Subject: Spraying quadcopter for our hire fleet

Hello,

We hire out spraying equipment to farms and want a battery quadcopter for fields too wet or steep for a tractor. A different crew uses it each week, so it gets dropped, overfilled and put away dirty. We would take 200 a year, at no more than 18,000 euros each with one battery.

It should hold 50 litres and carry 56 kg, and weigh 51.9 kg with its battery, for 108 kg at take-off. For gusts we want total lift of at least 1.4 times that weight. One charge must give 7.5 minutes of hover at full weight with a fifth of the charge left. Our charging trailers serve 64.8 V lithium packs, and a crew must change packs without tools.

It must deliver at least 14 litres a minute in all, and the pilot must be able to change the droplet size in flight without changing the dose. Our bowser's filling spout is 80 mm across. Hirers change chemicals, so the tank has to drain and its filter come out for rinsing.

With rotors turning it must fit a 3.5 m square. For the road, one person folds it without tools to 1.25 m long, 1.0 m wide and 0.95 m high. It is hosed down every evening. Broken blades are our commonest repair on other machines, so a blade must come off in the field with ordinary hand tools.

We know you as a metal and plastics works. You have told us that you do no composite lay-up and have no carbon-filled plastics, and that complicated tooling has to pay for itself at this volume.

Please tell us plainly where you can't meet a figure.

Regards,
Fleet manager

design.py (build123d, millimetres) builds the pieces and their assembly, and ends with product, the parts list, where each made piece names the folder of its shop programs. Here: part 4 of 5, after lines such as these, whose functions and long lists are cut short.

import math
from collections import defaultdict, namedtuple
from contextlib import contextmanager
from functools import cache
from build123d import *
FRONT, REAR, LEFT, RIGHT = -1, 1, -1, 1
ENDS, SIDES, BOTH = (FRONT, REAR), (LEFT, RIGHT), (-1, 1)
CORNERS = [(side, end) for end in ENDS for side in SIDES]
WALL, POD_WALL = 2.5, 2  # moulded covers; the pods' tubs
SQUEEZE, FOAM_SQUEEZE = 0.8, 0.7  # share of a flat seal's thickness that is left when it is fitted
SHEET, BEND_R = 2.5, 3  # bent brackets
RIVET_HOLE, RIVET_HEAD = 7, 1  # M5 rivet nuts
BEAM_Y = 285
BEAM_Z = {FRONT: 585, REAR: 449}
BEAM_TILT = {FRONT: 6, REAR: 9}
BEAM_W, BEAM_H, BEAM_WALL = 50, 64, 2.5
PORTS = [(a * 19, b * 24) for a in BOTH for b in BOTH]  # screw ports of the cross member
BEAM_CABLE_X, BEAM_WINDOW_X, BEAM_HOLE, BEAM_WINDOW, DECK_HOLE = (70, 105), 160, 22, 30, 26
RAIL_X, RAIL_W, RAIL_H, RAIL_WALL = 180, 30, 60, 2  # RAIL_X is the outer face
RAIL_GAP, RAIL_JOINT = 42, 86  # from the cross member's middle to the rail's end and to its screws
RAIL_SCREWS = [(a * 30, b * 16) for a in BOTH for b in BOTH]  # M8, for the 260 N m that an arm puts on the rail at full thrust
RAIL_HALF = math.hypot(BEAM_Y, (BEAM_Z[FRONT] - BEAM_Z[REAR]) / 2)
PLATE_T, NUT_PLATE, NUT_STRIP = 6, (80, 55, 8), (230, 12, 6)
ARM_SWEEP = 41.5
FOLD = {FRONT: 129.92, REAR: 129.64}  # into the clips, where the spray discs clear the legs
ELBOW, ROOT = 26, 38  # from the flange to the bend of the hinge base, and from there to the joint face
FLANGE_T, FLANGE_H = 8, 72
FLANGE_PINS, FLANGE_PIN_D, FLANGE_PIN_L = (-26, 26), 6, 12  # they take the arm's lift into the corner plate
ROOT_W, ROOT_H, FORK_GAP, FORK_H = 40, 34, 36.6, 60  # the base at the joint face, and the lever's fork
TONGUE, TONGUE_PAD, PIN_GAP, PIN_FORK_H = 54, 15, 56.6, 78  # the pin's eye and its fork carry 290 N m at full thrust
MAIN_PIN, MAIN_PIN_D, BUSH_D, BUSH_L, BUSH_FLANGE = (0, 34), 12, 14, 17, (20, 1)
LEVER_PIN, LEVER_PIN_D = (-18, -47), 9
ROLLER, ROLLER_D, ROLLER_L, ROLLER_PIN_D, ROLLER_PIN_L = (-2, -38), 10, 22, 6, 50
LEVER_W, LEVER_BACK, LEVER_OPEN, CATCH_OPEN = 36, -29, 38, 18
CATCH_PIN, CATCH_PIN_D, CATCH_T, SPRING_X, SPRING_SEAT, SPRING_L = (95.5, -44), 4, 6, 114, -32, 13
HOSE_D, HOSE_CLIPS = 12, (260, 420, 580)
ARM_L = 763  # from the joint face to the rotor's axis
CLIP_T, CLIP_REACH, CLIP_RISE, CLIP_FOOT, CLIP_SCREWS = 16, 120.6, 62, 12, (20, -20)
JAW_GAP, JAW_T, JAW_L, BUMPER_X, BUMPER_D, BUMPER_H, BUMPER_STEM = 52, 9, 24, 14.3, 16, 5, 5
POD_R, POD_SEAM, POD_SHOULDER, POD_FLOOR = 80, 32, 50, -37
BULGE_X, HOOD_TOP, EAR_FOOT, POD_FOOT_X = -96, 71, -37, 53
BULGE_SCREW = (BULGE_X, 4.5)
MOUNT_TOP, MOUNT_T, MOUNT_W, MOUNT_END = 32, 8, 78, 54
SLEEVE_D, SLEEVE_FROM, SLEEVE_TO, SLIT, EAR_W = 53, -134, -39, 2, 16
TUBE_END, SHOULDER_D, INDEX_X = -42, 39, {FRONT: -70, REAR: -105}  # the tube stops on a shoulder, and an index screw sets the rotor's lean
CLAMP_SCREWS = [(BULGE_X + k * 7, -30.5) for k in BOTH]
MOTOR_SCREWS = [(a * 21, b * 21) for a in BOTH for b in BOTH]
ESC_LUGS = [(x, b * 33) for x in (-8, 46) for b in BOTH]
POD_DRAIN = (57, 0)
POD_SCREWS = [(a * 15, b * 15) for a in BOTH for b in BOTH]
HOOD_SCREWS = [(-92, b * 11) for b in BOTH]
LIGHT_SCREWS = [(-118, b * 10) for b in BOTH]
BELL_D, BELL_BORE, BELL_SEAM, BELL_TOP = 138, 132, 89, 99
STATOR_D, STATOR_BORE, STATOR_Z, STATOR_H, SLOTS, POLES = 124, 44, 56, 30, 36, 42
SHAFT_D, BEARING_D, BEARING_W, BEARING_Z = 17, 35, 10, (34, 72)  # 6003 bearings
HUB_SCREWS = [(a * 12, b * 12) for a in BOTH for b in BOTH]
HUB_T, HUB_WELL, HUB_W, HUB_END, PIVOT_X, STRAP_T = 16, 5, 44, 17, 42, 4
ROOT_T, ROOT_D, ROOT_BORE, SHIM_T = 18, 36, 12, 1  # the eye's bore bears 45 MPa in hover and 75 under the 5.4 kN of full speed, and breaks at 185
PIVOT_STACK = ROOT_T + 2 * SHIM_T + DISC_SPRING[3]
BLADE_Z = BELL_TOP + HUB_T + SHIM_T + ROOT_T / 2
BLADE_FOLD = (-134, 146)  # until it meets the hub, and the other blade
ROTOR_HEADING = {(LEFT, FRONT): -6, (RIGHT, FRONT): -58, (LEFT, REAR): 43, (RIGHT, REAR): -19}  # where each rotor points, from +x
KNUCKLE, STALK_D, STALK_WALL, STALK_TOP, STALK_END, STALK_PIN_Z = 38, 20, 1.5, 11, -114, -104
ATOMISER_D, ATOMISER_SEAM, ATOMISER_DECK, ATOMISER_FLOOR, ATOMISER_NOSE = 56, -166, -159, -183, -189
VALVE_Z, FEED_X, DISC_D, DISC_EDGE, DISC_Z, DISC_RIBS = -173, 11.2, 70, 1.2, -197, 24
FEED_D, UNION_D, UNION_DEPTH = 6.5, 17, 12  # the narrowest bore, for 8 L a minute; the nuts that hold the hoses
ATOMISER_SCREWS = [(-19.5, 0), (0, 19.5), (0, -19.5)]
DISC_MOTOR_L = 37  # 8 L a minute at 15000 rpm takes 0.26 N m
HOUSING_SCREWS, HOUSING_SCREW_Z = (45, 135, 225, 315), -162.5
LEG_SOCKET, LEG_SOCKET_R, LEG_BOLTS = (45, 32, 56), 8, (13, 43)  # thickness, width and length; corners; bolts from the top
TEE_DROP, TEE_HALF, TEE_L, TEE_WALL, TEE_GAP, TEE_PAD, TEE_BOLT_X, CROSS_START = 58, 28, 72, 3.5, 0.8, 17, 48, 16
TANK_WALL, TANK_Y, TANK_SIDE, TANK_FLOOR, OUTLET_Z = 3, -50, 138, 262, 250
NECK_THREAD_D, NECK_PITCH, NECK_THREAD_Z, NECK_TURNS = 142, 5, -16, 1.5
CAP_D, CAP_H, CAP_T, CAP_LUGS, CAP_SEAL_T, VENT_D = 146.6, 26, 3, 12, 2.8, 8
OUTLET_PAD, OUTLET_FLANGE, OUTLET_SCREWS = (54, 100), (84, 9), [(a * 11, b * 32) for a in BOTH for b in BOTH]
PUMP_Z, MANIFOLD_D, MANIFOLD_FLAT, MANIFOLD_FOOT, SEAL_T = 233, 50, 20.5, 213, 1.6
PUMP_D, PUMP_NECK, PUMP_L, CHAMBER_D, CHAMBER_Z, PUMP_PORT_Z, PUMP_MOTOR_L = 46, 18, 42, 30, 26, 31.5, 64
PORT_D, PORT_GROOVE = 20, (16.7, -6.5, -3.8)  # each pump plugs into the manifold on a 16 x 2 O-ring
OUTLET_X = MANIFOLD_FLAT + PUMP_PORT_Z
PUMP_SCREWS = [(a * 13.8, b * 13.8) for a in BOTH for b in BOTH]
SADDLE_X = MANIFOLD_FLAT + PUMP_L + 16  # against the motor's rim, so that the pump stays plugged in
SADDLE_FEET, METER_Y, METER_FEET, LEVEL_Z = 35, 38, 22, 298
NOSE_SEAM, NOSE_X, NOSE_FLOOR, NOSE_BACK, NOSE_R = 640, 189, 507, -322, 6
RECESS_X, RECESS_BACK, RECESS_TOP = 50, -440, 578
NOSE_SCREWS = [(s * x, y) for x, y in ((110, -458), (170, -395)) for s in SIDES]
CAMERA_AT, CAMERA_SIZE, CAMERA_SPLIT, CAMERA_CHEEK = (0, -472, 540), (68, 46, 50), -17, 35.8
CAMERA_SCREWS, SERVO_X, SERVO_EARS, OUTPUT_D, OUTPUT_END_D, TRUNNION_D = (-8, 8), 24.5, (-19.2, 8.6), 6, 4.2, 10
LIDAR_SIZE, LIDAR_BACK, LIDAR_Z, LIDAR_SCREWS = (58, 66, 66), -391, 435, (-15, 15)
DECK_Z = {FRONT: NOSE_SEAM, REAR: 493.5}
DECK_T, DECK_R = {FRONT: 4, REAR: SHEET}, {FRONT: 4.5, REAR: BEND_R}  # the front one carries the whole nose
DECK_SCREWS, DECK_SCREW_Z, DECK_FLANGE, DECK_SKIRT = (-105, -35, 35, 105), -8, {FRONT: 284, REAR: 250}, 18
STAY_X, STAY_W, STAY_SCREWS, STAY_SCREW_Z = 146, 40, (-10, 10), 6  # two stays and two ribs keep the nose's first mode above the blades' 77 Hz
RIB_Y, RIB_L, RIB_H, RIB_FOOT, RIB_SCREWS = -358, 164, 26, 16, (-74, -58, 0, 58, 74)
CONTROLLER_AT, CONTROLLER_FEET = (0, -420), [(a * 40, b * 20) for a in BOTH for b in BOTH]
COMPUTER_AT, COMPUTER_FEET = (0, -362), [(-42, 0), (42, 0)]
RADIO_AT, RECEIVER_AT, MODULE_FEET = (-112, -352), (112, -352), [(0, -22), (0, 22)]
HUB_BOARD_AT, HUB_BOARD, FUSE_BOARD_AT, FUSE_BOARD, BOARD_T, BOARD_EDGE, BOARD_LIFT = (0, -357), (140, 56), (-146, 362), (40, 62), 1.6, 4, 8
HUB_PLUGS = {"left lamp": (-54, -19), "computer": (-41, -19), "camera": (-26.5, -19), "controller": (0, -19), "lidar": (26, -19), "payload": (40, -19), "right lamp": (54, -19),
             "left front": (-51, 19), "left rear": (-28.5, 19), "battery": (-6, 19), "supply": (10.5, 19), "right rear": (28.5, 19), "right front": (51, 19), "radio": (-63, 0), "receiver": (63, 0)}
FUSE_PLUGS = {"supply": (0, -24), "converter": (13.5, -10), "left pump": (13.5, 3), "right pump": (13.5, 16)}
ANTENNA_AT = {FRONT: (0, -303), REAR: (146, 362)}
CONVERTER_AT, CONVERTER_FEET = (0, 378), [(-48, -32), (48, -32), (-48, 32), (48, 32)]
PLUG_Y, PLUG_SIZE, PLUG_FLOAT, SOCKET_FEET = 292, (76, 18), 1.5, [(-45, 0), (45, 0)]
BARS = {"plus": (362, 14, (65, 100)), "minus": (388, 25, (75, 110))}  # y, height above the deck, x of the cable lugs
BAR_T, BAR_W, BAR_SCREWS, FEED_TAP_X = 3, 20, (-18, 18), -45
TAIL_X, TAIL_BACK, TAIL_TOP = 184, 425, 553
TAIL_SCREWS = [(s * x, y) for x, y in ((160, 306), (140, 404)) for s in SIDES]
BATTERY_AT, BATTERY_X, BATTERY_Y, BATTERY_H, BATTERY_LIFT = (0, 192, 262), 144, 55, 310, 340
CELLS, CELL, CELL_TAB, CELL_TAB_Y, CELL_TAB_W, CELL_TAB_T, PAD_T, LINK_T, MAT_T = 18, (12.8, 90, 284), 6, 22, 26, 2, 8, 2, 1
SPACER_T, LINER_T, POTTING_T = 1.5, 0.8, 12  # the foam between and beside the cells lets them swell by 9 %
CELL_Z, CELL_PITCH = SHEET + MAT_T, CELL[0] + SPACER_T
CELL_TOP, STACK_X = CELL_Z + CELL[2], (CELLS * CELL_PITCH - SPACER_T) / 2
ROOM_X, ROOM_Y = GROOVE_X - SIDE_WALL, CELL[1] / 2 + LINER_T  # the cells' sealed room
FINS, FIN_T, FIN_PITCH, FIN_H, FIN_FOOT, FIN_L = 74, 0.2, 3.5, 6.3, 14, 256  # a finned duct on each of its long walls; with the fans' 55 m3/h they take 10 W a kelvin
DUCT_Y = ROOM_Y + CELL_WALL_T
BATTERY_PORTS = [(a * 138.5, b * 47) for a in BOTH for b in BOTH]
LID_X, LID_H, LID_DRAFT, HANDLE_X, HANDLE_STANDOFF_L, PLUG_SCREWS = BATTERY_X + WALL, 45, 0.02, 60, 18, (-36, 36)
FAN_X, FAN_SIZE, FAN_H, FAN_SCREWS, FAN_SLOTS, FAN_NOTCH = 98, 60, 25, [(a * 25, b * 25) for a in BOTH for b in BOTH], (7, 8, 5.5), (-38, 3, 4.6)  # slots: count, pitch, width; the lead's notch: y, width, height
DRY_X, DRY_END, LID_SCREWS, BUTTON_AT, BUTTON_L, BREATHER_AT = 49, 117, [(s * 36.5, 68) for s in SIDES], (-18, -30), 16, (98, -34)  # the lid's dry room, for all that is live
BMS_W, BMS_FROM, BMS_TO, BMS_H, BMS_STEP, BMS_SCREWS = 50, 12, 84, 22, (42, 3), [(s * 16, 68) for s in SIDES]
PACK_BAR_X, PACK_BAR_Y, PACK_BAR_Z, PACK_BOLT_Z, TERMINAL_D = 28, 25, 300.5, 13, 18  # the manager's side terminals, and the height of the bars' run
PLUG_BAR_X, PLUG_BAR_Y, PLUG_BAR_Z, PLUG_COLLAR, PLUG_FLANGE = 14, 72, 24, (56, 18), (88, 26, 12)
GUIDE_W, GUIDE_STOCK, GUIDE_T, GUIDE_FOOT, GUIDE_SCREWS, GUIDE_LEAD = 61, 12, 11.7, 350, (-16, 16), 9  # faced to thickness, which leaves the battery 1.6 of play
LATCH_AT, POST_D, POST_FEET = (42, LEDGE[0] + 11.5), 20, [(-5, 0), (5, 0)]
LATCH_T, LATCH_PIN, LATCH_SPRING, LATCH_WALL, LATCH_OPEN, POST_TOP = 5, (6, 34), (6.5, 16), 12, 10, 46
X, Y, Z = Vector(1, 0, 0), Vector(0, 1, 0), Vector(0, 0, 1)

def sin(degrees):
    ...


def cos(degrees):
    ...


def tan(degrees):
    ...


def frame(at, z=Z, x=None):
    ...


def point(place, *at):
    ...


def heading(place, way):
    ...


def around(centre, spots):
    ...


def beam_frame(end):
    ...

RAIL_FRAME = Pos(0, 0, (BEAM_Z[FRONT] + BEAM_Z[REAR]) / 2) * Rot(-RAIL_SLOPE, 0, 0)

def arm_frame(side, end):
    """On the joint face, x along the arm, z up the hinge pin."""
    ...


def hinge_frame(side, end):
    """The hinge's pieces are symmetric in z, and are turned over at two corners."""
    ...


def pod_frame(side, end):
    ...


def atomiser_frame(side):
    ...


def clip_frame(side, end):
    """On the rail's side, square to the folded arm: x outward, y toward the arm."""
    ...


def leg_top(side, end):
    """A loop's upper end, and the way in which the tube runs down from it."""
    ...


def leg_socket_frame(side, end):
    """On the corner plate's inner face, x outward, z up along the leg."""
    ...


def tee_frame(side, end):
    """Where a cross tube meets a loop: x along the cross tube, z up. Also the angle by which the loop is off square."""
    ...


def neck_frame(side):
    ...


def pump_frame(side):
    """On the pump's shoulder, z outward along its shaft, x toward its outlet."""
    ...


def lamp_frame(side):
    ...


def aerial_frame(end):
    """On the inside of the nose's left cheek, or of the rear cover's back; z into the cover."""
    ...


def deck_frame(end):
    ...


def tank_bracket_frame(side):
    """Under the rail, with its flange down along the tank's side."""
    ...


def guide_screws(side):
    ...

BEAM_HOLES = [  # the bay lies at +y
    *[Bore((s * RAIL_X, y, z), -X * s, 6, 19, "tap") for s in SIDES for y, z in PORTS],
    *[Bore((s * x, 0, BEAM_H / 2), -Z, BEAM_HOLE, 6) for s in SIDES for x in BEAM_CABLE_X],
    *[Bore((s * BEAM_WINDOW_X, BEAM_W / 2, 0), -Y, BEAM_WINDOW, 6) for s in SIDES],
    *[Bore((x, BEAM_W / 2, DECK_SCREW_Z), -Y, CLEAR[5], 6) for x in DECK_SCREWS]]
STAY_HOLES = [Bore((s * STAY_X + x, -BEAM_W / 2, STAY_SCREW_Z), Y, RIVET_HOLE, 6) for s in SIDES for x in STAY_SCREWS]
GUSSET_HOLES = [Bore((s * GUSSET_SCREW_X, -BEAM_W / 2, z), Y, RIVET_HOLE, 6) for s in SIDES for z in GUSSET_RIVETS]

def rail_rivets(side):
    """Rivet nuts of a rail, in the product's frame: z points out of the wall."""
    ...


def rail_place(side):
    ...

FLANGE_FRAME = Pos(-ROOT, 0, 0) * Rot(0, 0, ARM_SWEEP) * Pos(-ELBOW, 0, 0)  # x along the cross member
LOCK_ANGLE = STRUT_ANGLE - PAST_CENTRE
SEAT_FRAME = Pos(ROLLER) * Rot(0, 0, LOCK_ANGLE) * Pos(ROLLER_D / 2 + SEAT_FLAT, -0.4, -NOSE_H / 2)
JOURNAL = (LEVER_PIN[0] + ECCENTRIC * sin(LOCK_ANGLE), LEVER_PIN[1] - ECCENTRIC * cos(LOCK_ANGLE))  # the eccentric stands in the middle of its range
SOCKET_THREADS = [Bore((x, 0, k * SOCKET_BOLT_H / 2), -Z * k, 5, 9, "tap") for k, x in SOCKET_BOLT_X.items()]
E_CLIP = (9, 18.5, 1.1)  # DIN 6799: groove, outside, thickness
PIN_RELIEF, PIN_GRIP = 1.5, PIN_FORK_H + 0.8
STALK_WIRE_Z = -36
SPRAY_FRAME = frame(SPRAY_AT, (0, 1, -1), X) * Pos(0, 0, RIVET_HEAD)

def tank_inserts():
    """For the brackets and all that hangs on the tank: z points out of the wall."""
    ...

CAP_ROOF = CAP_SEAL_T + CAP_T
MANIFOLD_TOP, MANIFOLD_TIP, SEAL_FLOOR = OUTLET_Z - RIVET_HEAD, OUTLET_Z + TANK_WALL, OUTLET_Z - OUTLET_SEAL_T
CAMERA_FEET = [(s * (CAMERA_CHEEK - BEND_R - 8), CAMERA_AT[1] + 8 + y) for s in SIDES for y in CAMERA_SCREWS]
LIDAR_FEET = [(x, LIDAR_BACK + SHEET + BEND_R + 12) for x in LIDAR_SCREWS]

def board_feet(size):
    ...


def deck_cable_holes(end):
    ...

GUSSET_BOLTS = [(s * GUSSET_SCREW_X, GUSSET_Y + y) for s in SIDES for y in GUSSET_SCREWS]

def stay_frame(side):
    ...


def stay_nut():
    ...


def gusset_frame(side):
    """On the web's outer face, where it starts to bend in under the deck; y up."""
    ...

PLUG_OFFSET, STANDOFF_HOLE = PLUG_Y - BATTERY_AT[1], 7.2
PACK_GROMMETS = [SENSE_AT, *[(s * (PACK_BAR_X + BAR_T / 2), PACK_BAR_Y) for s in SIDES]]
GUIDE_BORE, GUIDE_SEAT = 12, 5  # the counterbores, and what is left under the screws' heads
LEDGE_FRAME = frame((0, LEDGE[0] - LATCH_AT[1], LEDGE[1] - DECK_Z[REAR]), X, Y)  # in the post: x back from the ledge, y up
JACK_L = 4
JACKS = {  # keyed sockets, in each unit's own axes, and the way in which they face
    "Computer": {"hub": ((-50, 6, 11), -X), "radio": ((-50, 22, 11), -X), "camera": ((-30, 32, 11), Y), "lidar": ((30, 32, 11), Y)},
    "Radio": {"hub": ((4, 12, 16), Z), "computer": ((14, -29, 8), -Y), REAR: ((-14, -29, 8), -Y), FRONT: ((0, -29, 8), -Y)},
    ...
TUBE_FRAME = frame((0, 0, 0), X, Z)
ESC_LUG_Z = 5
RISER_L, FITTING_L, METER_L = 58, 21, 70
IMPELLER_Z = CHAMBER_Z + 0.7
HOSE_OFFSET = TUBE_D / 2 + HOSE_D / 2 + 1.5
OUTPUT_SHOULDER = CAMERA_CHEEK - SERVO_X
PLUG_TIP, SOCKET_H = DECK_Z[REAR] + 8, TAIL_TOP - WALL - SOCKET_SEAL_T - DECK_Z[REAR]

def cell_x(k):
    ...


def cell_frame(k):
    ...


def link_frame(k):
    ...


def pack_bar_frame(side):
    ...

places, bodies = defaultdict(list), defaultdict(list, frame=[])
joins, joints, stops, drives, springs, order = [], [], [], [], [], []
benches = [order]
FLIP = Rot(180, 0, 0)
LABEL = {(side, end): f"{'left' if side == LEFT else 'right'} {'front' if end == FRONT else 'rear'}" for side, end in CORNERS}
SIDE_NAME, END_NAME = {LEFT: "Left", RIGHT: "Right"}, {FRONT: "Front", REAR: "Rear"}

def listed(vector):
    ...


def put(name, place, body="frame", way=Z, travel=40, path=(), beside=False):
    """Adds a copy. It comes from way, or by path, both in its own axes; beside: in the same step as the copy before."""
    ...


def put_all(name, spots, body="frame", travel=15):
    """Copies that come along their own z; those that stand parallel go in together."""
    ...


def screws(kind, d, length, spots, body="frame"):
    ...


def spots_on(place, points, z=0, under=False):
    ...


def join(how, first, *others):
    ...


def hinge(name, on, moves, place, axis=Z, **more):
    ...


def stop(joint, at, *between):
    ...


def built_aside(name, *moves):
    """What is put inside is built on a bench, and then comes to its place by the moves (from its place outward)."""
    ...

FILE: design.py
def build_beam(end):
    """A cross member with its corner plates and hinge bases."""
    place = beam_frame(end) * Rot(0, 0, 180 * (end == REAR))
    strip = place * frame((0, BEAM_W / 2 - BEAM_WALL - NUT_STRIP[2] / 2, DECK_SCREW_Z), Y, X)
    beam = put("Cross member", place)
    join("glue", beam, put("Nut strip", strip, way=X, travel=310))
    join("crimp", beam, *put_all("Rivet nut", [place * frame(hole.at, -hole.along) for hole in (STAY_HOLES if end == FRONT else GUSSET_HOLES)]))
    for d in (BEAM_HOLE, BEAM_WINDOW):
        put_all(f"Grommet {d}", [place * frame(hole.at, -hole.along) for hole in BEAM_HOLES if hole.d == d], travel=8)
    bases, seats = {}, {}
    for side in SIDES:
        upright = frame((side * (RAIL_X + PLATE_T / 2) - PLATE_T / 2, end * BEAM_Y, BEAM_Z[end]), X, Y)
        join("glue", *[put(name, upright, way=Z * side) for name in (f"{END_NAME[end]} corner plate", "Cable sleeve")])
        flange = hinge_frame(side, end) * FLANGE_FRAME
        with built_aside(f"{LABEL[side, end]} hinge base", X * side * 40):
            bases[side, end] = put("Hinge base", hinge_frame(side, end))
            for k in BOTH:
                join("press", bases[side, end], put("Hinge bush", hinge_frame(side, end) * Pos(*MAIN_PIN, 0) * Rot(90 - k * 90, 0, 0) * Pos(0, 0, TONGUE / 2), travel=20))
            seats[side, end] = put("Lock seat", hinge_frame(side, end) * SEAT_FRAME, travel=25)
            join("glue", bases[side, end], seats[side, end])
            join("press", bases[side, end], *put_all("Spring pin 6x12", [flange * frame((FLANGE_PIN_L / 2 + 0.5, 0, z), -X) for z in FLANGE_PINS]))
        for y, z in PORTS:
            put("Cap screw M6x30", flange * frame((FLANGE_T, y, z), X, Z), path=[Z * 32, X * math.copysign(30, z)])
    return {corner: (bases[corner], seats[corner]) for corner in bases}


def rail_joint(side, end, x):
    return RAIL_FRAME * frame((side * x, end * (RAIL_HALF - RAIL_JOINT), 0), X * side, Y)


def build_frame():
    bases = build_beam(FRONT)
    for side in SIDES:
        with built_aside(f"{SIDE_NAME[side].lower()} rail", X * -side * 30, Y * 150):
            rail = put(f"{SIDE_NAME[side]} rail", rail_place(side))
            for end in ENDS:
                join("glue", rail, put("Nut plate", rail_joint(side, end, RAIL_X - RAIL_WALL - NUT_PLATE[2]), way=X * end, travel=95))
            join("crimp", rail, *put_all("Rivet nut", rail_rivets(side)))
            put("Battery guide", frame((side * (RAIL_X - RAIL_W - RIVET_HEAD), BATTERY_AT[1], GUIDE_FOOT), -X * side, -Y * side))
            screws("Button", 5, 16, [frame(at, -X * side) * Pos(0, 0, RIVET_HEAD + GUIDE_SEAT) for at in guide_screws(side)])
        screws("Button", 8, 16, spots_on(rail_joint(side, FRONT, RAIL_X + PLATE_T), RAIL_SCREWS))
    with built_aside("rear cross member", heading(RAIL_FRAME, Y) * 120):
        bases |= build_beam(REAR)
    for side in SIDES:
        screws("Button", 8, 16, spots_on(rail_joint(side, REAR, RAIL_X + PLATE_T), RAIL_SCREWS))
    return bases


def build_legs():
    for side in SIDES:
        with built_aside(f"{SIDE_NAME[side].lower()} leg", -Z * 90):
            put(f"{SIDE_NAME[side]} leg", Location())
            for end in ENDS:
                place = leg_socket_frame(side, end)
                put(f"{END_NAME[end]} leg socket", place, way=heading(place.inverse(), -leg_top(side, end)[1]), travel=65)
        bolts = [leg_socket_frame(side, end) * frame((0, 0, -drop), X) for end in ENDS for drop in LEG_BOLTS]
        screws("Cap", 5, 60, [bolt * Pos(0, 0, PLATE_T) for bolt in bolts])
        put_all("Lock nut M5", [bolt * Pos(0, 0, -LEG_SOCKET[0]) * FLIP for bolt in bolts])
    for end in ENDS:
        halves = lambda up: [(f"{END_NAME[end]} tee {'A' if tee_frame(side, end)[1] * up > 0 else 'B'}", tee_frame(side, end)[0] * Rot(90 - up * 90, 0, 0)) for side in SIDES]
        for name, place in halves(-1):
            put(name, place, travel=20)
        right = tee_frame(RIGHT, end)[0]
        put(f"{END_NAME[end]} cross tube", right * Pos(right.position.X, 0, 0), travel=30)
        for name, place in halves(1):
            put(name, place, travel=20)
        bolts = [tee_frame(side, end)[0] * Pos(x, 0, 0) for side in SIDES for x in (0, TEE_BOLT_X)]
        screws("Button", 5, 45, [bolt * Pos(0, 0, TEE_PAD) for bolt in bolts])
        put_all("Lock nut M5", [bolt * FLIP * Pos(0, 0, TEE_PAD) for bolt in bolts])


def fix_board(name, top, end, at, size):
    feet = around(at, board_feet(size))
    put_all("Standoff", spots_on(top, feet))
    screws("Button", 3, 8 if end == FRONT else 6, spots_on(top, feet, -DECK_T[end], under=True))
    put(name, top * Pos(*at, BOARD_LIFT))
    screws("Button", 3, 5, spots_on(top, feet, BOARD_LIFT + BOARD_T))


def fix_antenna(top, end):
    put("RTK antenna", top * Pos(ANTENNA_AT[end]))
    put_all("Panel nut", spots_on(top, [ANTENNA_AT[end]], -DECK_T[end], under=True))


def fix_deck(end):
    screws("Button", 5, 12, [beam_frame(end) * frame((x, -end * (BEAM_W / 2 + DECK_T[end]), DECK_SCREW_Z), -Y * end) for x in DECK_SCREWS])


def build_front_deck():
    top, t = Pos(0, 0, DECK_Z[FRONT]), DECK_T[FRONT]
    ribs = lambda ys: [(side * STAY_X, RIB_Y + y) for side in SIDES for y in ys]
    for side in SIDES:
        with built_aside(f"{SIDE_NAME[side].lower()} stay", heading(beam_frame(FRONT), -Y) * 40):
            join("press", put("Deck stay", stay_frame(side)), *put_all("Clinch nut M5", spots_on(stay_frame(side), [stay_nut()], SHEET)))
    screws("Button", 5, 12, [beam_frame(FRONT) * frame(hole.at, -Y) * Pos(0, 0, RIVET_HEAD + SHEET) for hole in STAY_HOLES])
    with built_aside("front deck", heading(beam_frame(FRONT), Z) * 90):
        put("Front deck", deck_frame(FRONT))
        put_all("Deck rib", [top * Pos(side * (STAY_X + RIB_FOOT / 2), RIB_Y) * Rot(0, 0, -side * 90) for side in SIDES])
        bolts = ribs(RIB_SCREWS[:3] + RIB_SCREWS[4:])
        screws("Button", 5, 16, spots_on(top, bolts, SHEET))
        put_all("Lock nut M5", spots_on(top, bolts, -t, under=True))
        put_all(f"Deep grommet {DECK_HOLE}", spots_on(top, deck_cable_holes(FRONT)), travel=8)
        put("Computer", top * Pos(*COMPUTER_AT, -t) * FLIP)
        screws("Button", 4, 10, spots_on(top, around(COMPUTER_AT, COMPUTER_FEET)))
        feet = around(CONTROLLER_AT, CONTROLLER_FEET)
        put_all("Damper", spots_on(top, feet))
        screws("Button", 4, 8, spots_on(top, feet, -t, under=True))
        put("Flight controller", top * Pos(*CONTROLLER_AT, 10))
        put_all("Nut M4", spots_on(top, feet, 12))
        for name, at in (("Radio", RADIO_AT), ("RTK receiver", RECEIVER_AT)):
            put(name, top * Pos(at))
            screws("Button", 3, 8, spots_on(top, around(at, MODULE_FEET), -t, under=True))
        fix_board("Hub board", top, FRONT, HUB_BOARD_AT, HUB_BOARD)
        fix_antenna(top, FRONT)
    fix_deck(FRONT)
    screws("Button", 5, 12, spots_on(top, ribs(RIB_SCREWS[3:4]), SHEET))


def bar_lugs(pole):
    y, high, lugs = BARS[pole]
    return [Pos(side * x, y, DECK_Z[REAR] + high + BAR_T) for side in SIDES for x in lugs]


def feed_tap(pole):
    y, high, _ = BARS[pole]
    return Pos(FEED_TAP_X, y, DECK_Z[REAR] + high + BAR_T) * Rot(0, 0, 0 if pole == "plus" else -135)


def build_rear_deck():
    top = Pos(0, 0, DECK_Z[REAR])
    for side in SIDES:
        with built_aside(f"{SIDE_NAME[side].lower()} gusset", heading(beam_frame(REAR), Y) * 40):
            gusset = put(f"{SIDE_NAME[side]} deck gusset", gusset_frame(side))
            join("press", gusset, *put_all("Clinch nut M5", spots_on(top, [at for at in GUSSET_BOLTS if at[0] * side > 0], -DECK_T[REAR] - SHEET, under=True)))
    screws("Button", 5, 12, [beam_frame(REAR) * Rot(0, 0, 180) * frame(hole.at, -Y) * Pos(0, 0, RIVET_HEAD + SHEET) for hole in GUSSET_HOLES])
    with built_aside("rear deck", heading(beam_frame(REAR), Z) * 70):
        deck = put("Rear deck", deck_frame(REAR))
        put_all(f"Grommet {DECK_HOLE}", spots_on(top, deck_cable_holes(REAR)), travel=8)
        put("Converter", top * Pos(*CONVERTER_AT, -SHEET) * FLIP)
        screws("Button", 4, 8, spots_on(top, around(CONVERTER_AT, CONVERTER_FEET)))
        socket = put("Battery socket", top * Pos(0, PLUG_Y))
        join("glue", socket, put("Socket seal", top * Pos(0, PLUG_Y, SOCKET_H), travel=10))
        screws("Button", 4, 10, spots_on(top, around((0, PLUG_Y), SOCKET_FEET), -SHEET, under=True))
        for pole, (y, high, _) in BARS.items():
            with built_aside(f"{pole} bar", Z * 30):
                put(f"{pole.capitalize()} bar", top * Pos(0, y, high))
                put_all("Cable lug", bar_lugs(pole))
                put("Feed fuse" if pole == "plus" else "Feed lug", feed_tap(pole))
                screws("Button", 5, 12, [lug * Pos(0, 0, 2) for lug in [*bar_lugs(pole), feed_tap(pole)]])
                put_all("Lock nut M5", [lug * Pos(0, 0, -BAR_T) * FLIP for lug in [*bar_lugs(pole), feed_tap(pole)]])
            screws("Button", 6, 12, spots_on(top, [(x, y) for x in BAR_SCREWS], high + BAR_T))
        fix_board("Fuse board", top, REAR, FUSE_BOARD_AT, FUSE_BOARD)
        fix_antenna(top, REAR)
        put("Latch post", top * Pos(LATCH_AT))
        screws("Button", 4, 12, spots_on(top, around(LATCH_AT, POST_FEET), -SHEET, under=True))
        join("press", deck, *put_all("Clinch nut M4", spots_on(top, TAIL_SCREWS, -SHEET, under=True)))
    fix_deck(REAR)
    screws("Button", 5, 10, spots_on(top, GUSSET_BOLTS))
    join("glue", deck, put("Rear gasket", top, travel=120))
    with built_aside("rear cover", Z * 120):
        join("glue", put("Rear cover", Location()), put("Radio antenna", aerial_frame(REAR), travel=6))
        put(f"Grommet {BEAM_HOLE}", Pos(*LATCH_AT, TAIL_TOP), travel=8)
    screws("Cap", 4, 10, spots_on(top, TAIL_SCREWS, WALL))


def build_latch_and_battery():
    """The spring goes into its post before the battery stands in its way."""
    ledge = Pos(*LATCH_AT, DECK_Z[REAR]) * LEDGE_FRAME
    seat, floor = [(LATCH_SPRING[0] + reach, LATCH_SPRING[1], 0) for reach in (0, SPRING_L)]
    spring = put("Catch spring", ledge * frame(floor, -X), travel=25)
    build_battery()
    latch = put("Battery latch", ledge * Pos(0, 0, -LATCH_T / 2), "battery latch", path=[(-6, 0, 0), (0, 60, 0)])
    join("press", "Latch post-1", put("Spring pin 4x18", ledge * Pos(*LATCH_PIN, -9), travel=22))
    hinge("battery latch", "frame", "battery latch", ledge * Pos(LATCH_PIN), range=[0, LATCH_OPEN])
    for at in (0, LATCH_OPEN):
        stop("battery latch", at, latch, "Latch post-1")
    springs.append({"copy": spring, "from": ["frame", listed(point(ledge, *floor))], "to": ["battery latch", listed(point(ledge, *seat))]})


def build_nose():
    camera = Pos(CAMERA_AT)
    with built_aside("lower nose", -Z * 30, -Y * 260):
        chin = put("Lower nose", Location())
        join("glue", chin, put("Radio antenna", aerial_frame(FRONT), travel=6))
        with built_aside("camera", -Z * 80):
            housing = put("Camera housing", camera, "camera")
            servo = camera * frame((SERVO_X, 0, 0), X, Z)
            case = put("Servo case", servo, "camera", path=[(0, 0, -7.2), heading(servo.inverse(), -Y * 30)])
            output = put("Servo output", servo, beside=True)
            screws("Cap", 2, 8, [camera * frame((CAMERA_SIZE[0] / 2 - 1.5, 0, z), X) for z in SERVO_EARS], "camera")
            module = put("Camera module", camera, "camera", way=-Y)
            bezel = put("Camera bezel", camera, "camera", way=-Y)
            join("glue", housing, module, bezel)
            join("glue", bezel, put("Camera window", camera * frame((0, 2 - CAMERA_SIZE[1] / 2, 0), -Y, X), "camera"))
            for side in SIDES:
                foot = frame((side * (CAMERA_CHEEK - BEND_R), CAMERA_AT[1] + 8, RECESS_TOP), -Z, Y * side)
                with built_aside(f"{SIDE_NAME[side].lower()} camera bracket", heading(foot, Y) * 25):
                    join("press", put(f"{SIDE_NAME[side]} camera bracket", foot), *put_all("Clinch nut M3", spots_on(foot, [(x, -8) for x in CAMERA_SCREWS], SHEET)))
            tip = servo * Pos(0, 0, OUTPUT_SHOULDER + SHEET)
            put("Washer M2", tip, travel=5)
            screws("Cap", 2, 5, [tip * Pos(0, 0, 0.3)])
        screws("Button", 3, 8, spots_on(Location(), CAMERA_FEET, RECESS_TOP + WALL))
        with built_aside("lidar", -Z * 20):
            lidar = frame((0, LIDAR_BACK, LIDAR_Z), -Y, X)
            put("Lidar", lidar)
            put("Lidar window", lidar, beside=True)
            put("Lidar bracket", frame((0, LIDAR_BACK + SHEET + BEND_R, NOSE_FLOOR), -Z, X), way=-Y)
            screws("Button", 4, 10, spots_on(lidar, [(x, 0) for x in LIDAR_SCREWS], -SHEET, under=True))
        screws("Button", 4, 12, spots_on(Location(), LIDAR_FEET, NOSE_FLOOR - SHEET, under=True))
        put_all("Lock nut M4", spots_on(Location(), LIDAR_FEET, NOSE_FLOOR + WALL))
    join("glue", chin, put("Nose gasket", Pos(0, 0, NOSE_SEAM), travel=60))
    with built_aside("upper nose", Z * 60):
        put("Upper nose", Location())
        put_all("Insert M4", spots_on(Location(), NOSE_SCREWS, NOSE_SEAM, under=True))
        for side in SIDES:
            put("Lamp", lamp_frame(side), travel=15)
            put("Panel nut", lamp_frame(side) * Pos(0, 0, -WALL) * FLIP, travel=10)
    screws("Cap", 4, 14, spots_on(Location(), NOSE_SCREWS, NOSE_SEAM - DECK_T[FRONT] - WALL, under=True))
    hinge("camera tilt", "frame", "camera", camera, X, range=[-20, 160])
    drives.append({"joint": "camera tilt", "by": [output, case], "rated": 0.06, "peak": 0.18, "speed": 300})


def rotor_frame(side, end):
    pod = pod_frame(side, end)
    way = heading(pod.inverse(), Vector(cos(ROTOR_HEADING[side, end]), sin(ROTOR_HEADING[side, end]), 0))
    return pod * Rot(0, 0, round(math.degrees(math.atan2(way.Y, way.X))))


def build_motor(side, end):
    label, pod, turning = LABEL[side, end], pod_frame(side, end), rotor_frame(side, end)
    arm, rotor = f"{label} arm", f"{label} rotor"
    with built_aside(f"{label} motor", heading(pod, Z) * 30):
        base = put("Motor base", pod, arm)
        rings = []
        for z, way in zip(BEARING_Z, (-Z, Z)):
            join("press", base, put("Bearing outer ring", pod * Pos(0, 0, z), arm, way, 20))
            rings.append(put("Bearing inner ring", pod * Pos(0, 0, z), rotor, beside=True))
            if way == -Z:
                put("Bearing spacer", pod * Pos(0, 0, z + BEARING_W), rotor, travel=45)
        stator = put("Stator", pod, arm)
        put("Winding", pod, arm, beside=True)
        join("glue", base, stator)
        with built_aside(f"{label} bell", heading(pod, Z) * 70):
            cap = put("Bell cap", turning, rotor)
            shaft, ring = put("Motor shaft", turning, rotor, travel=70), put("Flux ring", turning, rotor, -Z, 20)
            magnets = put("Magnet ring", turning, rotor, -Z)
        join("press", cap, shaft)
        join("press", shaft, *rings)
        join("glue", ring, cap, magnets)
        put("Shaft washer", turning * Pos(0, 0, BEARING_Z[0]) * FLIP, rotor, travel=10)
        screws("Button", 6, 16, [turning * Pos(0, 0, BEARING_Z[0] - 3) * FLIP], rotor)
    screws("Cap", 6, 16, spots_on(pod, MOTOR_SCREWS, MOUNT_TOP - MOUNT_T, under=True), arm)
    hinge(rotor, arm, rotor, pod * Pos(0, 0, BEARING_Z[1]), Z * side * end)
    drives.append({"joint": rotor, "by": [stator, magnets], "rated": 20, "peak": 40, "speed": 13800})


def build_atomiser(side):
    label, place = LABEL[side, REAR], atomiser_frame(side)
    arm, disc = f"{label} arm", f"{SIDE_NAME[side].lower()} disc"
    with built_aside(f"{label} atomiser", -Z * 30):
        put("Atomiser base", place, arm)
        motor = put("Atomiser motor", place * Pos(0, 0, ATOMISER_DECK), arm)
        shaft = put("Atomiser motor shaft", place * Pos(0, 0, ATOMISER_DECK), disc, beside=True)
        screws("Cap", 3, 30, spots_on(place, ATOMISER_SCREWS, ATOMISER_FLOOR, under=True), arm)
        put("Check valve", place * frame((ATOMISER_D / 2, 0, VALVE_Z), X, Z), arm, travel=15)
        put("Spray disc", place * Pos(0, 0, DISC_Z), disc, -Z, 15)
        screws("Button", 3, 8, [place * Pos(0, 0, DISC_Z) * FLIP], disc)
        housing = put("Atomiser housing", place, arm, travel=50)
        screws("Button", 3, 8, [place * frame((28 * cos(a), 28 * sin(a), HOUSING_SCREW_Z), (cos(a), sin(a), 0)) for a in HOUSING_SCREWS], arm)
        stalk = put("Stalk", place, arm, travel=25)
        pins = [put("Spring pin 4x26", place * frame((0, -13, STALK_PIN_Z), Y), arm, travel=30)]
        join("press", housing, *pins)
    pins.append(put("Spring pin 5x32", place * frame((0, -16, 0), Y), arm, travel=36))
    join("press", stalk, *pins)
    hinge(disc, arm, disc, place * Pos(0, 0, ATOMISER_DECK))
    drives.append({"joint": disc, "by": [motor, shaft], "rated": 0.28, "peak": 0.42, "speed": 90000})


def folded_blades(side, end):
    """The rotor turned square to its arm, and both blades laid back over the tube."""
    label, hand = LABEL[side, end], side * end
    way = heading(pod_frame(side, end).inverse() * rotor_frame(side, end), X)
    turn = 90 - math.degrees(math.atan2(way.Y, way.X))
    return {f"{label} rotor": round(hand * turn % 360), f"{label} blade 1": 90, f"{label} blade 2": -90}


def build_arm(side, end, base, seat):
    label, root, joint, pod = LABEL[side, end], arm_frame(side, end), hinge_frame(side, end), pod_frame(side, end)
    arm, lever, catch = f"{label} arm", f"{label} lever", f"{label} catch"
    with built_aside(arm, heading(root, X) * 50):
        socket = put("Arm socket", joint, arm)
        tube = put("Arm tube", joint * TUBE_FRAME, arm, travel=115)
        join("glue", socket, tube)
        screws("Button", 5, 10, [joint * frame(hole.at, -hole.along) for hole in SOCKET_THREADS], arm)
        if end == REAR:
            join("clamp", tube, *[put("Hose clip", joint * frame((x, 0, 0), X, -Y), arm, travel=ARM_L - x) for x in HOSE_CLIPS])
        join("clamp", tube, put("Motor mount", pod, arm, X, 100))
        screws("Button", 5, 12, [pod * Pos(INDEX_X[end], 0, MOUNT_TOP)], arm)
        screws("Cap", 5, 16, [pod * frame((x, EAR_W / 2, z), Y) for x, z in CLAMP_SCREWS], arm)
        build_motor(side, end)
        put("Speed controller", pod, arm, -Z)
        screws("Cap", 4, 25, spots_on(pod, ESC_LUGS, ESC_LUG_Z, under=True), arm)
        join("glue", put("Navigation light", pod, arm), put("Navigation lens", pod, arm, beside=True))  # the lens comes bonded
        screws("Button", 3, 8, spots_on(pod, LIGHT_SCREWS, MOUNT_TOP + 3), arm)
        put("Pod hood", pod, arm, travel=80)
        screws("Cap", 4, 8, spots_on(pod, HOOD_SCREWS, MOUNT_TOP + WALL), arm)
        put("Pod cover", pod, arm, -Z, 80)
        screws("Button", 3, 8, spots_on(pod, [BULGE_SCREW], EAR_FOOT - POD_WALL, under=True), arm)
        if end == REAR:
            put("Stalk foot", pod * Pos(0, 0, POD_FLOOR), arm, -Z, 10)
            screws("Cap", 4, 16, spots_on(pod, POD_SCREWS, POD_FLOOR - 4, under=True), arm)
            build_atomiser(side)
        else:
            screws("Button", 4, 12, spots_on(pod, POD_SCREWS, POD_FLOOR, under=True), arm)

    pin_at = lambda at, z: frame(point(joint, *at, 0), heading(root, Z), heading(root, X)) * Pos(0, 0, z)
    put("Hinge pin", pin_at(MAIN_PIN, PIN_FORK_H / 2), arm, travel=90)
    put("Hinge clip", pin_at(MAIN_PIN, PIN_FORK_H / 2 - PIN_GRIP - 0.05 - E_CLIP[2]) * Rot(0, 0, 180), arm, -X, 20)
    with built_aside(lever, heading(joint, Vector(sin(LOCK_ANGLE), -cos(LOCK_ANGLE), 0)) * 40):
        handle = put("Lock lever", joint, lever)
        roller = put("Roller", joint * Pos(*ROLLER, -ROLLER_L / 2), lever, Y, 15)
    put("Lever pin", joint * Pos(JOURNAL) * Rot(0, 0, LOCK_ANGLE + 90), arm, travel=75)
    put_all("Lock nut M6", [joint * Pos(*JOURNAL, -FORK_H / 2) * FLIP], arm)
    roller_pin = put("Roller pin", joint * Pos(*ROLLER, -ROLLER_PIN_L / 2), lever, travel=60)
    join("glue", handle, roller_pin)
    spring = put("Catch spring", joint * frame((SPRING_X, SPRING_SEAT, 0), -Y), lever, travel=25)
    hook = put("Catch", joint, catch, path=[(0, 0, 0), (0, -30, 0)])
    benches[-1][-1].update({"path": [listed(heading(joint, -Y * 30))], "turn": {"at": listed(point(joint, *CATCH_PIN, 0)), "axis": listed(heading(joint, Z)), "angle": CATCH_OPEN - 1}})
    join("press", handle, put("Spring pin 4x18", pin_at(CATCH_PIN, -9), lever, travel=22))
    cradle = clip_frame(side, end)
    with built_aside(f"{label} clip", heading(cradle, X) * 20):
        clip = put("Arm clip", cradle)
        bumpers = put_all("Bumper", [cradle * frame((CLIP_REACH + BUMPER_X, CLIP_RISE + k * JAW_GAP / 2, 0), -Y * k) for k in BOTH])
        join("snap", clip, *bumpers)  # the folded arm squeezes past them, and they keep it there on the road
    screws("Button", 5, 25, [cradle * frame((CLIP_FOOT, y, 0), X) for y in CLIP_SCREWS])

    opened = {f"{label} lock": LEVER_OPEN, catch: CATCH_OPEN}
    hinge(f"{label} fold", "frame", arm, joint * Pos(MAIN_PIN), range=[0, FOLD[end]], after=opened | folded_blades(side, end), holds_by=[roller, seat])
    hinge(f"{label} lock", arm, lever, joint * Pos(LEVER_PIN), -Z, range=[0, LEVER_OPEN], after={catch: CATCH_OPEN}, holds_by=[hook, socket])
    hinge(catch, lever, catch, joint * Pos(CATCH_PIN), range=[0, CATCH_OPEN])
    stop(f"{label} fold", 0, socket, base)
    stop(f"{label} fold", FOLD[end], tube, clip)
    stop(f"{label} lock", 0, handle, socket)
    stop(f"{label} lock", LEVER_OPEN, roller_pin, socket)
    stop(catch, 0, hook, handle)
    stop(catch, CATCH_OPEN, hook, handle)
    springs.append({"copy": spring, "from": [lever, listed(point(joint, SPRING_X, SPRING_SEAT, 0))], "to": [catch, listed(point(joint, SPRING_X, SPRING_SEAT - SPRING_L, 0))]})

def build_rotor(side, end):
    label, turning, hand = LABEL[side, end], rotor_frame(side, end), side * end
    rotor = f"{label} rotor"
    put("Rotor hub", turning * Pos(0, 0, BELL_TOP), rotor, travel=10)
    screws("Button", 6, 20, spots_on(turning, HUB_SCREWS, BELL_TOP + HUB_T - HUB_WELL), rotor)
    pivots = [turning * Rot(0, 0, turn) * Pos(PIVOT_X, 0, BLADE_Z) for turn in (0, 180)]
    for k, pivot in enumerate(pivots, 1):
        name = f"{label} blade {k}"
        put("Blade sleeve", pivot * Pos(0, 0, -ROOT_T / 2 - SHIM_T), rotor, travel=10)
        put("Blade washer", pivot * Pos(0, 0, -ROOT_T / 2 - SHIM_T), rotor, travel=20)
        blade = put("Anticlockwise blade" if hand > 0 else "Clockwise blade", pivot, name, travel=20)
        washer = put("Blade washer", pivot * Pos(0, 0, ROOT_T / 2), rotor, travel=10)
        put("Disc spring", pivot * Pos(0, 0, ROOT_T / 2 + SHIM_T), rotor, travel=5)
        hinge(name, rotor, name, pivot, range=sorted(hand * angle for angle in BLADE_FOLD), holds_by=[washer, blade])
    put("Hub strap", turning * Pos(0, 0, BELL_TOP + HUB_T + PIVOT_STACK), rotor, travel=10)
    screws("Button", 8, 40, [pivot * Pos(0, 0, PIVOT_STACK - ROOT_T / 2 - SHIM_T + STRAP_T) for pivot in pivots], rotor)


def outlet_frame(side):
    return pump_frame(side) * frame((PUMP_D / 2, 0, PUMP_PORT_Z), X)


METER_FRAME = Pos(0, METER_Y, TANK_FLOOR - RIVET_HEAD) * Rot(0, 180, 0)


def build_pump(side):
    place, name = pump_frame(side), f"{SIDE_NAME[side].lower()} pump"
    with built_aside(name, X * side * 20):
        put("Pump body", place)
        put("Port O-ring", place * Pos(0, 0, sum(PORT_GROOVE[1:]) / 2), way=-Z, travel=15)
        put("Hose fitting", outlet_frame(side), travel=12)
        with built_aside(name + " motor", X * side * 20):
            motor = put("Pump motor", place * Pos(0, 0, PUMP_L))
            shaft = put("Pump motor shaft", place * Pos(0, 0, PUMP_L), name, beside=True)
            join("glue", motor, put("Pump pad", Pos(side * SADDLE_X, TANK_Y, PUMP_Z), travel=15))
            put("Pump O-ring", place * Pos(0, 0, PUMP_L - 2.8), way=-Z, travel=15)
            join("glue", shaft, put("Impeller", place * Pos(0, 0, IMPELLER_Z), name, -Z, 12))
        screws("Cap", 3, 30, spots_on(place, PUMP_SCREWS, PUMP_NECK, under=True))
    hinge(name, "frame", name, place * Pos(0, 0, PUMP_L))
    drives.append({"joint": name, "by": [motor, shaft], "rated": 0.05, "peak": 0.1, "speed": 90000})


def build_tank():
    inserts, outlet = tank_inserts(), Pos(0, TANK_Y, 0)
    heads = lambda key, lift: [place * Pos(0, 0, RIVET_HEAD + lift) for place in inserts[key]]
    with built_aside("tank", Z * 450):
        put("Tank", Location())
        put_all("Tank insert", [place for spots in inserts.values() for place in spots])
        with built_aside("manifold", -Z * 25):
            put("Manifold", outlet)
            put("Outlet seal", outlet * Pos(0, 0, SEAL_FLOOR), travel=10)
        screws("Button", 5, 16, heads("outlet", OUTLET_FLANGE[1]))
        with built_aside("drain plug", -Z * 105):
            put("Drain plug", outlet * Pos(0, 0, MANIFOLD_FOOT - SEAL_T) * FLIP)
            put("Strainer", outlet, beside=True)
            put("Drain seal", outlet * Pos(0, 0, MANIFOLD_FOOT) * FLIP, way=-Z, travel=105)
        for side in SIDES:
            build_pump(side)
            put("Pump saddle", Pos(side * SADDLE_X, TANK_Y, TANK_FLOOR - RIVET_HEAD) * FLIP, travel=55)
        screws("Button", 5, 10, heads("saddle", 1))
        put("Flow meter", METER_FRAME)
        screws("Button", 5, 12, heads("meter", 3))
        put("Spray controller", SPRAY_FRAME)
        screws("Button", 5, 12, heads("spray", 3))
        put("Level sensor", heads("level", 0)[0], travel=10)
        screws("Button", 5, 12, heads("level", 3))
    for side in SIDES:
        put("Tank bracket", tank_bracket_frame(side))
        screws("Button", 5, 12, [place * Pos(0, 0, RIVET_HEAD + SHEET) for place in rail_rivets(side)[-2:]])
    screws("Button", 5, 12, heads("bracket", SHEET))
    for side in SIDES:
        neck, name = neck_frame(side), f"{SIDE_NAME[side].lower()} cap"
        with built_aside(name, heading(neck, Z) * 30):
            cap = put("Cap", neck, name)
            put("Cap seal", neck * Pos(0, 0, CAP_SEAL_T - CAP_SEAL_T / FOAM_SQUEEZE), name, -Z, 30)
            join("snap", cap, put("Vent valve", neck * Pos(0, 0, CAP_ROOF), name, travel=10))
        order[-1].update({"lead": NECK_PITCH, "at": listed(neck.position)})
        joints.append({"name": name, "type": "screw", "on": "frame", "moves": name, "at": listed(neck.position), "axis": listed(heading(neck, Z)),
                       "pitch": NECK_PITCH, "range": [0, 1080], "comes_out": True})


def build_cell_stack(foot):
    """Cells, links and bars, between two finned walls."""
    cells = [put("Cell", foot * cell_frame(0), "battery")]
    for k in range(1, CELLS):
        spacer = put("Cell spacer", foot * frame((cell_x(k) - CELL[0] / 2 - SPACER_T, 0, CELL_Z), X, Y), "battery", travel=10)
        cells.append(put("Cell", foot * cell_frame(k), "battery", X * (-1) ** k, 20))
        join("glue", spacer, *cells[-2:])
    for k, link in enumerate(put_all("Cell link", [foot * link_frame(k) for k in range(CELLS - 1)], "battery")):
        join("weld", link, cells[k], cells[k + 1])
    walls, panels = [], []
    for side, cell in zip(SIDES, (cells[0], cells[-1])):
        outward = lambda x, y, z: foot * frame((side * x, side * y, z), Y * side, -X * side)
        join("weld", cell, put("Pack bar", foot * pack_bar_frame(side), "battery", travel=15))
        join("glue", cell, put("Cell pad", foot * frame((side * STACK_X, 0, CELL_Z), X * side, Y * side), "battery", travel=10))
        liner = put("Cell liner", outward(0, CELL[1] / 2, CELL_Z), "battery", travel=10)
        walls.append(put("Cell wall", outward(0, ROOM_Y, SHEET), "battery", travel=10))
        fins = put("Battery fins", outward((FINS - 1) * FIN_PITCH / 2, DUCT_Y, FIN_FOOT), "battery", travel=10)
        panels.append(put("Battery panel", outward(0, DUCT_Y + FIN_H, SHEET), "battery", travel=10))
        join("glue", liner, cell, walls[-1])
        join("glue", fins, walls[-1], panels[-1])
    return walls, panels


def build_battery_top(top):
    plate = put("Battery top", top * Pos(0, 0, -SHEET), "battery")
    join("press", plate, *[put("Handle standoff", top * Pos(s * HANDLE_X, 0, 0), "battery", -Z, 20) for s in SIDES])
    put_all(f"Grommet {DECK_HOLE}", spots_on(top, PACK_GROMMETS), "battery", 8)
    put("Breather", top * Pos(BREATHER_AT), "battery", travel=12)
    put_all("Panel nut", spots_on(top, [BREATHER_AT], -SHEET, under=True), "battery")
    join("glue", plate, put("Battery plug", top * Pos(0, PLUG_OFFSET, -SHEET), "battery", -Z))
    screws("Button", 5, 12, spots_on(top, [(x, PLUG_OFFSET) for x in PLUG_SCREWS]), "battery")
    put("Battery manager", top, "battery")
    screws("Button", 4, 10, spots_on(top, BMS_SCREWS, -SHEET, under=True), "battery")
    put_all("Plug bar", spots_on(top, [(s * PLUG_BAR_X, PLUG_BAR_Y) for s in SIDES], PLUG_BAR_Z), "battery")
    screws("Button", 6, 12, spots_on(top, [(s * PLUG_BAR_X, y) for s in SIDES for y in (PLUG_BAR_Y, PLUG_OFFSET)], PLUG_BAR_Z + BAR_T), "battery")
    return plate


def build_battery_lid(top):
    put("Battery lid", top, "battery")
    put_all("Insert M4", spots_on(top, LID_SCREWS, under=True), "battery")
    put("Power button", top * Pos(*BUTTON_AT, LID_H), "battery", travel=20)
    put("Panel nut", top * Pos(*BUTTON_AT, LID_H - WALL) * FLIP, "battery", travel=20)
    for side in SIDES:
        fan = top * Pos(side * FAN_X, 0, LID_H - WALL - FAN_H)
        put("Battery fan", fan, "battery", -Z, 50)
        screws("Button", 4, 35, spots_on(fan, FAN_SCREWS, FAN_H + WALL), "battery")
        put_all("Lock nut M4", spots_on(fan, FAN_SCREWS, under=True), "battery")


def build_battery():
    foot, top = Pos(BATTERY_AT), Pos(BATTERY_AT) * Pos(0, 0, BATTERY_H + SHEET)
    with built_aside("battery", Z * BATTERY_LIFT):
        floor = put("Battery floor", foot, "battery")
        join("glue", floor, put("Cell mat", foot * Pos(0, 0, SHEET), "battery", travel=10))
        with built_aside("cell stack", Z * 20):
            walls, panels = build_cell_stack(foot)
        sides = [put("Battery side", foot * Pos(0, 0, SHEET) * Rot(0, 0, turn), "battery", X, 20) for turn in (0, 180)]
        screws("Button", 5, 12, spots_on(foot, BATTERY_PORTS, under=True), "battery")
        potting = put("Cell potting", foot, "battery")
        benches[-1][-1] = {"put": [potting], "in_place": "poured"}
        join("glue", potting, *sides, *walls)
        with built_aside("battery top", Z * 90):
            plate = build_battery_top(top)
        for piece in (floor, plate):  # every seam of the case is laid in sealant
            join("glue", piece, *sides, *walls, *panels)
        for side in sides:
            join("glue", side, *walls)
        screws("Button", 5, 12, spots_on(top, BATTERY_PORTS), "battery")
        screws("Button", 6, 12, [top * frame((s * (PACK_BAR_X + BAR_T), PACK_BAR_Y, PACK_BOLT_Z), X * s) for s in SIDES], "battery")
        join("glue", plate, put("Battery gasket", top, "battery"))
        with built_aside("battery lid", Z * 50):
            build_battery_lid(top)
        screws("Button", 4, 10, spots_on(top, LID_SCREWS, -SHEET, under=True), "battery")
        put("Battery handle", top * Pos(0, 0, LID_H), "battery")
        screws("Cap", 5, 50, spots_on(top, [(s * HANDLE_X, 0) for s in SIDES], LID_H + 12), "battery")
    # It is lifted by its handle and sinks back onto the guides; in flight the latch lies over its top and keeps it there
    joints.append({"name": "battery", "type": "slide", "on": "frame", "moves": "battery", "at": list(BATTERY_AT), "axis": [0, 0, 1], "range": [0, BATTERY_LIFT],
                   "comes_out": True, "holds_by": "hand", "after": {"battery latch": LATCH_OPEN}})
    stop("battery", 0, plate, "Battery guide-1")


def build():
    bases = build_frame()
    build_legs()
    for side, end in CORNERS:
        build_arm(side, end, *bases[side, end])
    build_front_deck()
    build_rear_deck()
    build_nose()
    build_tank()
    for side, end in CORNERS:
        build_rotor(side, end)
    build_latch_and_battery()


# ---------------------------------------------------------------- cables and hoses, for the most part

POWER_D, PHASE_D, SIGNAL_D, LEAD_D, DATA_D, PACK_LEAD_D, INLINE_PLUG_D = 8, 6, 5, 3, 2.5, 2, 12
SHEATH = {"plus": "#8c1d18 plastic", "minus": "black rubber"}


def via(place, *spots, body="frame"):
    return [(body, point(place, *spot)) for spot in spots]


def cable(d, corners, finish="black rubber"):
    """A cable laid through corners (body, place), each rounded to three diameters or more where there is room."""
    legs = [b - a for (_, a), (_, b) in zip(corners, corners[1:])]
    wants = [0, *[3.3 * d * tan(a.get_angle(b) / 2) + 2 for a, b in zip(legs, legs[1:])], 0]
    shares = [min(1, 0.96 * leg.length / (a + b or 1)) for leg, a, b in zip(legs, wants, wants[1:])]
    through = [(*corners[0], legs[0])]
    for k, (body, at) in enumerate(corners[1:-1], 1):
        reach = wants[k] * min(shares[k - 1:k + 1])
        through += [(body, at - legs[k - 1].normalized() * reach, legs[k - 1]), (body, at + legs[k].normalized() * reach, legs[k])]
    through.append((*corners[-1], legs[-1]))
    return {"d": d, "finish": finish, "through": [[body, [round(v, 2) for v in at], listed(way.normalized())] for body, at, way in through]}


def in_product(side, *spots):
    return [("frame", Vector(side * x, y, z)) for x, y, z in spots]


def in_beam(side, end, *spots):
    """x outward, y toward the bay."""
    return via(beam_frame(end), *[(side * x, -end * y, z) for x, y, z in spots])


def along_rail(side, start, x, z):
    """From one cross member through its window and the rail into the other."""
    ends = [[*in_beam(side, end, (x, 0, z), (x, 37, z)), *via(RAIL_FRAME, (side * x, end * (RAIL_HALF - 100), z))] for end in (start, -start)]
    return ends[0] + ends[1][::-1]


def jack(name, key, reach=14, place=None, body="frame"):
    """Straight out of a unit's socket."""
    at, way = JACKS[name][key]
    return via(place or places[name][0], *[Vector(at) + way * (JACK_L + out) for out in (0, reach)], body=body)


def through_arm(side, end, y, z, clock, key):
    """Through the hinge in the loom's braided sleeve, in three loose turns that give the fold 80 of slack and draw it back, and into the speed controller; y toward the pin."""
    root, hand, arm = arm_frame(side, end), -side * end, f"{LABEL[side, end]} arm"
    coil = [(205 + 32 * k, hand * r * cos(clock + 90 * k), r * sin(clock + 90 * k)) for k, r in enumerate([16.5, *[19.3] * 11, 16.5])]
    return [*in_beam(side, end, (RAIL_X + PLATE_T + 6, y, z)), *via(root, (-ROOT + y * tan(ARM_SWEEP / 2), hand * y, z)),
            *via(root, (45, hand * y, z), (140, hand * y, z), *coil, body=arm), *jack("Speed controller", key, 60, pod_frame(side, end), arm)[::-1]]


def hub_plug(name, high):
    x, y = around(HUB_BOARD_AT, [HUB_PLUGS[name]])[0]
    return in_product(1, (x, y, DECK_Z[FRONT] + BOARD_LIFT + BOARD_T), (x, y, high))


def fuse_plug(name, high):
    x, y = around(FUSE_BOARD_AT, [FUSE_PLUGS[name]])[0]
    return in_product(1, (x, y, DECK_Z[REAR] + BOARD_LIFT + BOARD_T), (x, y, high))


def power_cables(side):
    runs = []
    for (pole, (y, high, lugs)), k in zip(BARS.items(), BOTH):
        z = DECK_Z[REAR] + high + BAR_T + 4.6
        down = lambda x, lane: [*in_product(side, (x, y - 25, z), (x, BEAM_Y - (z - BEAM_Z[REAR]) * tan(BEAM_TILT[REAR]), z)), *in_beam(side, REAR, (x, 0, 30), (x, *lane))]
        rear = [*down(lugs[0], (-k * 4.5, -15)), *in_beam(side, REAR, (158, -k * 4.5, -15)), *through_arm(side, REAR, -k * 4.5, -3, 90 + k * 120, k)]
        way = along_rail(side, REAR, 160.2 + k * 4, -5)
        way[0], way[-1] = [in_beam(side, end, (160.2 + k * 4, lane, -5))[0] for end, lane in ((REAR, -k * 4.5), (FRONT, k * 4.5))]
        front = [*down(lugs[1], (-k * 4.5, -5)), *way, *through_arm(side, FRONT, k * 4.5, -4, 90 - k * 120, k)[1:]]
        runs += [cable(POWER_D, run, SHEATH[pole]) for run in (rear, front)]
    return runs


def over_front_beam(side, x, high, lane):
    return [*in_product(side, (x, -BEAM_Y - (high - BEAM_Z[FRONT]) * tan(BEAM_TILT[FRONT]), high)), *in_beam(side, FRONT, (x, 0, lane))]


def arm_cables(side, end):
    label, pod = LABEL[side, end], pod_frame(side, end)
    arm = f"{label} arm"
    if end == FRONT:
        way = [*hub_plug(label, 674), *over_front_beam(side, BEAM_CABLE_X[1], 674, 14), *in_beam(side, FRONT, (166, 0, 14))]
    else:
        way = [*hub_plug(label, 682), *over_front_beam(side, BEAM_CABLE_X[0] + 4, 682, 6), *along_rail(side, FRONT, 162, 6)]
    runs = [cable(SIGNAL_D, way + through_arm(side, end, 0, 6, 90, "hub")), cable(LEAD_D, via(pod, (-17, -27, -8), (-17, -46, -8), (-74, -40, 8), (-98, -26, 46), (-124, -21, 52), body=arm))]
    runs += [cable(PHASE_D, via(pod, (x, 27, -4), (x, 48, -4), (x, 48, STATOR_Z - 6), body=arm)) for x in (2, 9, 16)]
    if end == REAR:
        supply = via(pod, (54, 1.3, 6), (74, 1.3, 6), body=arm)
        signal = [*jack("Speed controller", "hub", 8.5, pod, arm), *via(pod, (-36.5, 0, -24), (-30, -31, -24), (60, -31, -24), (67, -2.1, -6), body=arm)]
        for d, y, start in ((4, 1.3, supply), (DATA_D, -2.1, signal)):  # side by side through the pod's floor and down the stalk
            loop = via(pod, (POD_DRAIN[0], y, POD_FLOOR + 8), (POD_DRAIN[0], y, POD_FLOOR - 18), body=arm)
            down = via(atomiser_frame(side), (78, y, 2), (26, y, STALK_WIRE_Z + 9), (3, y, STALK_WIRE_Z - 3), (5, y, -66), (5, y, ATOMISER_DECK + DISC_MOTOR_L), body=arm)
            runs.append(cable(d, start + loop + down))
    return runs


def hoses(side):
    """From a pump through the flow meter, up behind the tank, in a free loop under the hinge, and along the back of a rear arm to its atomiser."""
    arm, hand, mouth = f"{LABEL[side, REAR]} arm", side * REAR, METER_L / 2 - UNION_DEPTH
    link = in_product(side, (OUTLET_X, TANK_Y + PUMP_D / 2 + FITTING_L - UNION_DEPTH, PUMP_Z), (OUTLET_X, METER_Y - mouth, PUMP_Z))
    rise = in_product(side, (OUTLET_X, METER_Y + mouth, PUMP_Z), (OUTLET_X, 116, PUMP_Z), (104, 118, 296), (140, 110, 366), (204, 205, 314), (216, 232, 352))
    back = via(hinge_frame(side, REAR), (70, -46, hand * 28), (175, -HOSE_OFFSET - 2, hand * 14), (225, -HOSE_OFFSET, 0), (605, -HOSE_OFFSET, 0), body=arm)
    pod = via(pod_frame(side, REAR), (-118, hand * 54, -6), (-40, hand * 92, -12), (35, hand * 87, -26), (52, hand * 16, -62), body=arm)
    drop = via(atomiser_frame(side), (ATOMISER_D / 2 + 9, 0, -45), (ATOMISER_D / 2 + 9, 0, VALVE_Z + RISER_L - UNION_DEPTH), body=arm)
    main = cable(HOSE_D, rise, WHITE)
    main["through"] += cable(HOSE_D, back + pod + drop)["through"]
    return [cable(HOSE_D, link, WHITE), main]


def rear_deck_cables():
    tail = MANIFOLD_FLAT + PUMP_L + PUMP_MOTOR_L
    plus, minus = [via(feed_tap(pole), (0, -end, z), (0, -end - 10, z)) for pole, end, z in (("plus", 37, 5.6), ("minus", 17, 2.6))]
    runs = [cable(LEAD_D, [*plus, *in_product(1, (-62, 315, 542)), *fuse_plug("supply", 542)[::-1]], SHEATH["plus"]),
            cable(LEAD_D, [*minus, *in_product(1, (-104, 404, 532), (-126, 380, 544)), *fuse_plug("supply", 544)[::-1]]),
            cable(4, [*fuse_plug("converter", 535), *in_product(1, (-95, 318, 535), (-95, 318, 478), (-95, 362, 478)), *jack("Converter", "in", 18)[::-1]])]
    for side in SIDES:
        name = f"{SIDE_NAME[side].lower()} pump"
        over = in_product(1, (-104, 324, 538)) if side == LEFT else in_product(1, (-105, 376, 541), (0, 376, 541), (104, 324, 537))
        way = in_product(side, (104, 324, 400), (112, 266, 394), (162, 258, 394), (160, 120, 380), (128, 60, 300), (142, -20, 270), (160, TANK_Y, 250), (160, TANK_Y, PUMP_Z - 12),
                         (tail, TANK_Y, PUMP_Z - 12))
        runs.append(cable(4, fuse_plug(name, 538) + over + way))
    to_rear = lambda side, name: [*hub_plug(name, 690), *over_front_beam(side, BEAM_CABLE_X[0] - 4, 690, 6), *along_rail(side, FRONT, 155.5, 6), *in_beam(side, REAR, (BEAM_CABLE_X[1], -6, 6))]
    return [*runs, cable(6, [*to_rear(RIGHT, "supply"), *in_product(1, (105, 279, 522), (94, 322, 524), (94, 322, 470), (86, 364, 476)), *jack("Converter", "out")[:1]]),
            cable(SIGNAL_D, [*to_rear(LEFT, "battery"), *in_product(1, (-105, 277, 537)), *jack("Battery socket", "hub", 24)[::-1]])]
